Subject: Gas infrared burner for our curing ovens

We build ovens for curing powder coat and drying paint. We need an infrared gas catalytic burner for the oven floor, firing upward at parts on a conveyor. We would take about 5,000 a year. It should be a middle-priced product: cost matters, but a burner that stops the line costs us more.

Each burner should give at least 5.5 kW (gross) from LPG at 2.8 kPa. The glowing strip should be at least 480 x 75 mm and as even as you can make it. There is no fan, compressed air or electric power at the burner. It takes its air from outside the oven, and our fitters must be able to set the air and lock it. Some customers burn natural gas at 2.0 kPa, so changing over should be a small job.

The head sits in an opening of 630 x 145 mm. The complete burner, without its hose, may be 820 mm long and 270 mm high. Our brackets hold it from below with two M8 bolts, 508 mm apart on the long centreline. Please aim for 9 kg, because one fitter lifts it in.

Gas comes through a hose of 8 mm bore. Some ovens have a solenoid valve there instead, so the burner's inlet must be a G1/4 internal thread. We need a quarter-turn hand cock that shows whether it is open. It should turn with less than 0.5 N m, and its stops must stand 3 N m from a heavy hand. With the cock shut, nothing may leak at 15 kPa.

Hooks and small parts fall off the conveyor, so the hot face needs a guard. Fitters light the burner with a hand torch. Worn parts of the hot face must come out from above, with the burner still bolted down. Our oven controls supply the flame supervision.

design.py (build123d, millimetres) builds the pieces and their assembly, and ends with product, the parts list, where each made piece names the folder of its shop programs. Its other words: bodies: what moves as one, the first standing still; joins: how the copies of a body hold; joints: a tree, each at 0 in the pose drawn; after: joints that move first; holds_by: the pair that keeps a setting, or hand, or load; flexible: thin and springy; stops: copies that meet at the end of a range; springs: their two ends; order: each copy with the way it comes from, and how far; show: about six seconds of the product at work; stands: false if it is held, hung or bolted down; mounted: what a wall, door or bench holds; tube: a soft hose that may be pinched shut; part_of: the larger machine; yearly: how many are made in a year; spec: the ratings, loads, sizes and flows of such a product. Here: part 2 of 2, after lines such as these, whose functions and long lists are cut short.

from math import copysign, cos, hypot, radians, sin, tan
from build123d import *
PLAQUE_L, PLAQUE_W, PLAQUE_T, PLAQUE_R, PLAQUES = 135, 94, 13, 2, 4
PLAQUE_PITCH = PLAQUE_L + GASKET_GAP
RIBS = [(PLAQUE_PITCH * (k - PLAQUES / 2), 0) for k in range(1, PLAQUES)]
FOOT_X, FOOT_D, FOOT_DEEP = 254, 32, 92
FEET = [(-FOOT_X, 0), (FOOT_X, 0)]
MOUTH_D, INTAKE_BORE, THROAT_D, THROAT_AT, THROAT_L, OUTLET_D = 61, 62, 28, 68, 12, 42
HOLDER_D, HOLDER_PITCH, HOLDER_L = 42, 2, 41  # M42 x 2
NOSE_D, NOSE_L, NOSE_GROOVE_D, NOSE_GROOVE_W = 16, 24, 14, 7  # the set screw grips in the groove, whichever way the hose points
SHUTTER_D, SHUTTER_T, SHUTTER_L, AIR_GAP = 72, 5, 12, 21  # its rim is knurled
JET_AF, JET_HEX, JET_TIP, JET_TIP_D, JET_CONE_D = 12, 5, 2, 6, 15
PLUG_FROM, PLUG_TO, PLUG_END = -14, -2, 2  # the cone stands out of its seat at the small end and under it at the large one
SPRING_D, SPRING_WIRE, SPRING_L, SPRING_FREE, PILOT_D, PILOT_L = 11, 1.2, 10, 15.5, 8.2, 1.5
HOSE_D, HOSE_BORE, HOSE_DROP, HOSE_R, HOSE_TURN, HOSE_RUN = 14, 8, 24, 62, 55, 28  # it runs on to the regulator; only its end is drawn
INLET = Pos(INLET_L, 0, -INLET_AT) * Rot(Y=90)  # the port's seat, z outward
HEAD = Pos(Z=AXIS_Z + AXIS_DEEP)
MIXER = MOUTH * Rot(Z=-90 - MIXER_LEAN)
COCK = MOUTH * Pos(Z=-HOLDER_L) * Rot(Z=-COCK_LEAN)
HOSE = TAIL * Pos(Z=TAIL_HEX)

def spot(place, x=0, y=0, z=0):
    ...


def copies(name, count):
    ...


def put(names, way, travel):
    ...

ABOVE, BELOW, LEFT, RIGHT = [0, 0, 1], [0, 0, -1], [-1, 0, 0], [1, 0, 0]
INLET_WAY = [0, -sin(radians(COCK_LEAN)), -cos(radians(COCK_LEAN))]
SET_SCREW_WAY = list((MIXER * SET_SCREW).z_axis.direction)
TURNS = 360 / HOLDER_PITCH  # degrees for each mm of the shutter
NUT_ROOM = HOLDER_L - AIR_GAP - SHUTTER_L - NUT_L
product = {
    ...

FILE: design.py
    "stops": [{"joint": "cock", "at": 0, "between": ["Grip-1", "Cock body-1"]}, {"joint": "cock", "at": 90, "between": ["Grip-1", "Cock body-1"]},
              {"joint": "air", "at": AIR_GAP * TURNS, "between": ["Air shutter-1", "Mixer-1"]}, {"joint": "air", "at": -NUT_ROOM * TURNS, "between": ["Air shutter-1", "Locknut-1"]},
              {"joint": "lock", "at": AIR_GAP * TURNS, "between": ["Locknut-1", "Air shutter-1"]}, {"joint": "lock", "at": -NUT_ROOM * TURNS, "between": ["Locknut-1", "Cock body-1"]}],
    "springs": [{"copy": "Plug spring-1", "from": ["plug", spot(COCK, z=PLUG_END)], "to": ["frame", spot(COCK, z=PLUG_END + SPRING_L)]}],
    "order": [
        {"put": ["Plenum-1"]},
        {"put": ["Baffle-1"], "path": [[0, 0, 1], [PLAQUE_PITCH / 2, 0, 0], [0, 0, 60]]}, put(copies("Baffle screw", 2), ABOVE, 60),
        put(copies("Ledge gasket", 2), ABOVE, 30), put(copies("Ledge end gasket", 2), ABOVE, 30), put(copies("Rib gasket", len(RIBS)), ABOVE, 30),
        # Each plaque is set down and slid against the strips that stand before it; for the last two strips a wide blade holds the plaques over
        put("Side gasket-1", ABOVE, 30),
        *[step for strip, plaque in zip(copies("Joint gasket", PLAQUES), copies("Plaque", PLAQUES)) for step in (put(strip, ABOVE, 30), {"put": [plaque], "path": [[1, 1, 0], [0, 0, 30]]})],
        put("Joint gasket-5", ABOVE, 30), put("Side gasket-2", ABOVE, 30),
        put("Cover-1", ABOVE, 30), put(copies("Spacer", 8), ABOVE, 30), put(copies("Cover screw", 4), ABOVE, 30),
        {"group": "screen", "steps": [{"put": ["Screen-1"]}, put(copies("Screen rail", 2), ABOVE, 10)]}, put("@screen", ABOVE, 30), put(copies("Rail screw", 8), ABOVE, 30),
        # The four taper joints are wedged at about 80 N m, with a graphite jointing paste for gas and 400 C
        put("Neck nipple-1", BELOW, 40), put("Elbow-1", BELOW, 40), put("Pipe nipple-1", LEFT, 40), put("Mixer-1", LEFT, 40),
        {"group": "holder", "steps": [{"put": ["Nozzle holder-1"]}, put("Nozzle-1", RIGHT, 20)]}, put("@holder", LEFT, 40), put("Set screw-1", SET_SCREW_WAY, 35),
        put("Air shutter-1", LEFT, 40), put("Locknut-1", LEFT, 30),
        {"group": "cock", "steps": [
            {"put": ["Plug-1"]}, put("Stem O-ring-1", LEFT, 25), put("Cock body-1", LEFT, 60),
            put("Plug spring-1", RIGHT, 20), put("Backing washer-1", RIGHT, 10), put("Circlip-1", RIGHT, 10),
            put("Grip-1", LEFT, 20), put("Cross pin-1", INLET_WAY, 20), put("Spigot O-ring-1", RIGHT, 20),
            put("Sealing ring-1", INLET_WAY, 15), put("Hose tail-1", INLET_WAY, 20)]},
        put("@cock", LEFT, 30), put("Cock screw-1", LEFT, 50),
        {"group": "hose", "steps": [{"put": ["Hose-1"]}, put("Hose clamp-1", [-v for v in INLET_WAY], 20)]}, put("@hose", INLET_WAY, 30),
    ],
    "show": [{"move": {"cock": 90}, "seconds": 0.8}, {"move": {"lock": -180}, "seconds": 0.4}, {"move": {"air": 1980}, "seconds": 1.2},
             {"move": {"cock": 0}, "seconds": 0.8}, {"light": True, "seconds": 1}, {"move": {"air": 0}, "seconds": 1.4}, {"move": {"lock": 0}, "seconds": 0.4}],
    "spec": {
        "grams": 9400,
        "watts": 6300,  # heat from the gas; it takes no electric power
        "mates": [["Cock body-1", "G1/4 port", spot(COCK * INLET), INLET_WAY], *[["Plenum-1", "M8", spot(HEAD, x, y, -FOOT_DEEP), BELOW] for x, y in FEET]],
        "loads": [{"joint": "cock", "newton_metres": 3}],
        "hot": {name: 850 for name in copies("Plaque", PLAQUES)},
        "flows": [{"of": "LPG gas", "bar": 0.028, "in": spot(HOSE, z=HOSE_DROP), "out": spot(COCK, z=HOLDER_L + NOSE_L + JET_HEX + JET_TIP - 0.5), "open": {"cock": 0}, "shut": {"cock": 90}, "bore": 1.3},
                  {"of": "air", "bar": 0.0002, "in": spot(MIXER, y=(MOUTH_D + HOLDER_D) / 4, z=2), "out": spot(HEAD, x=PLAQUE_PITCH / 2, z=-PLAQUE_T / 2), "bore": 1.3}],  # mixed with gas past the nozzle
    },
}
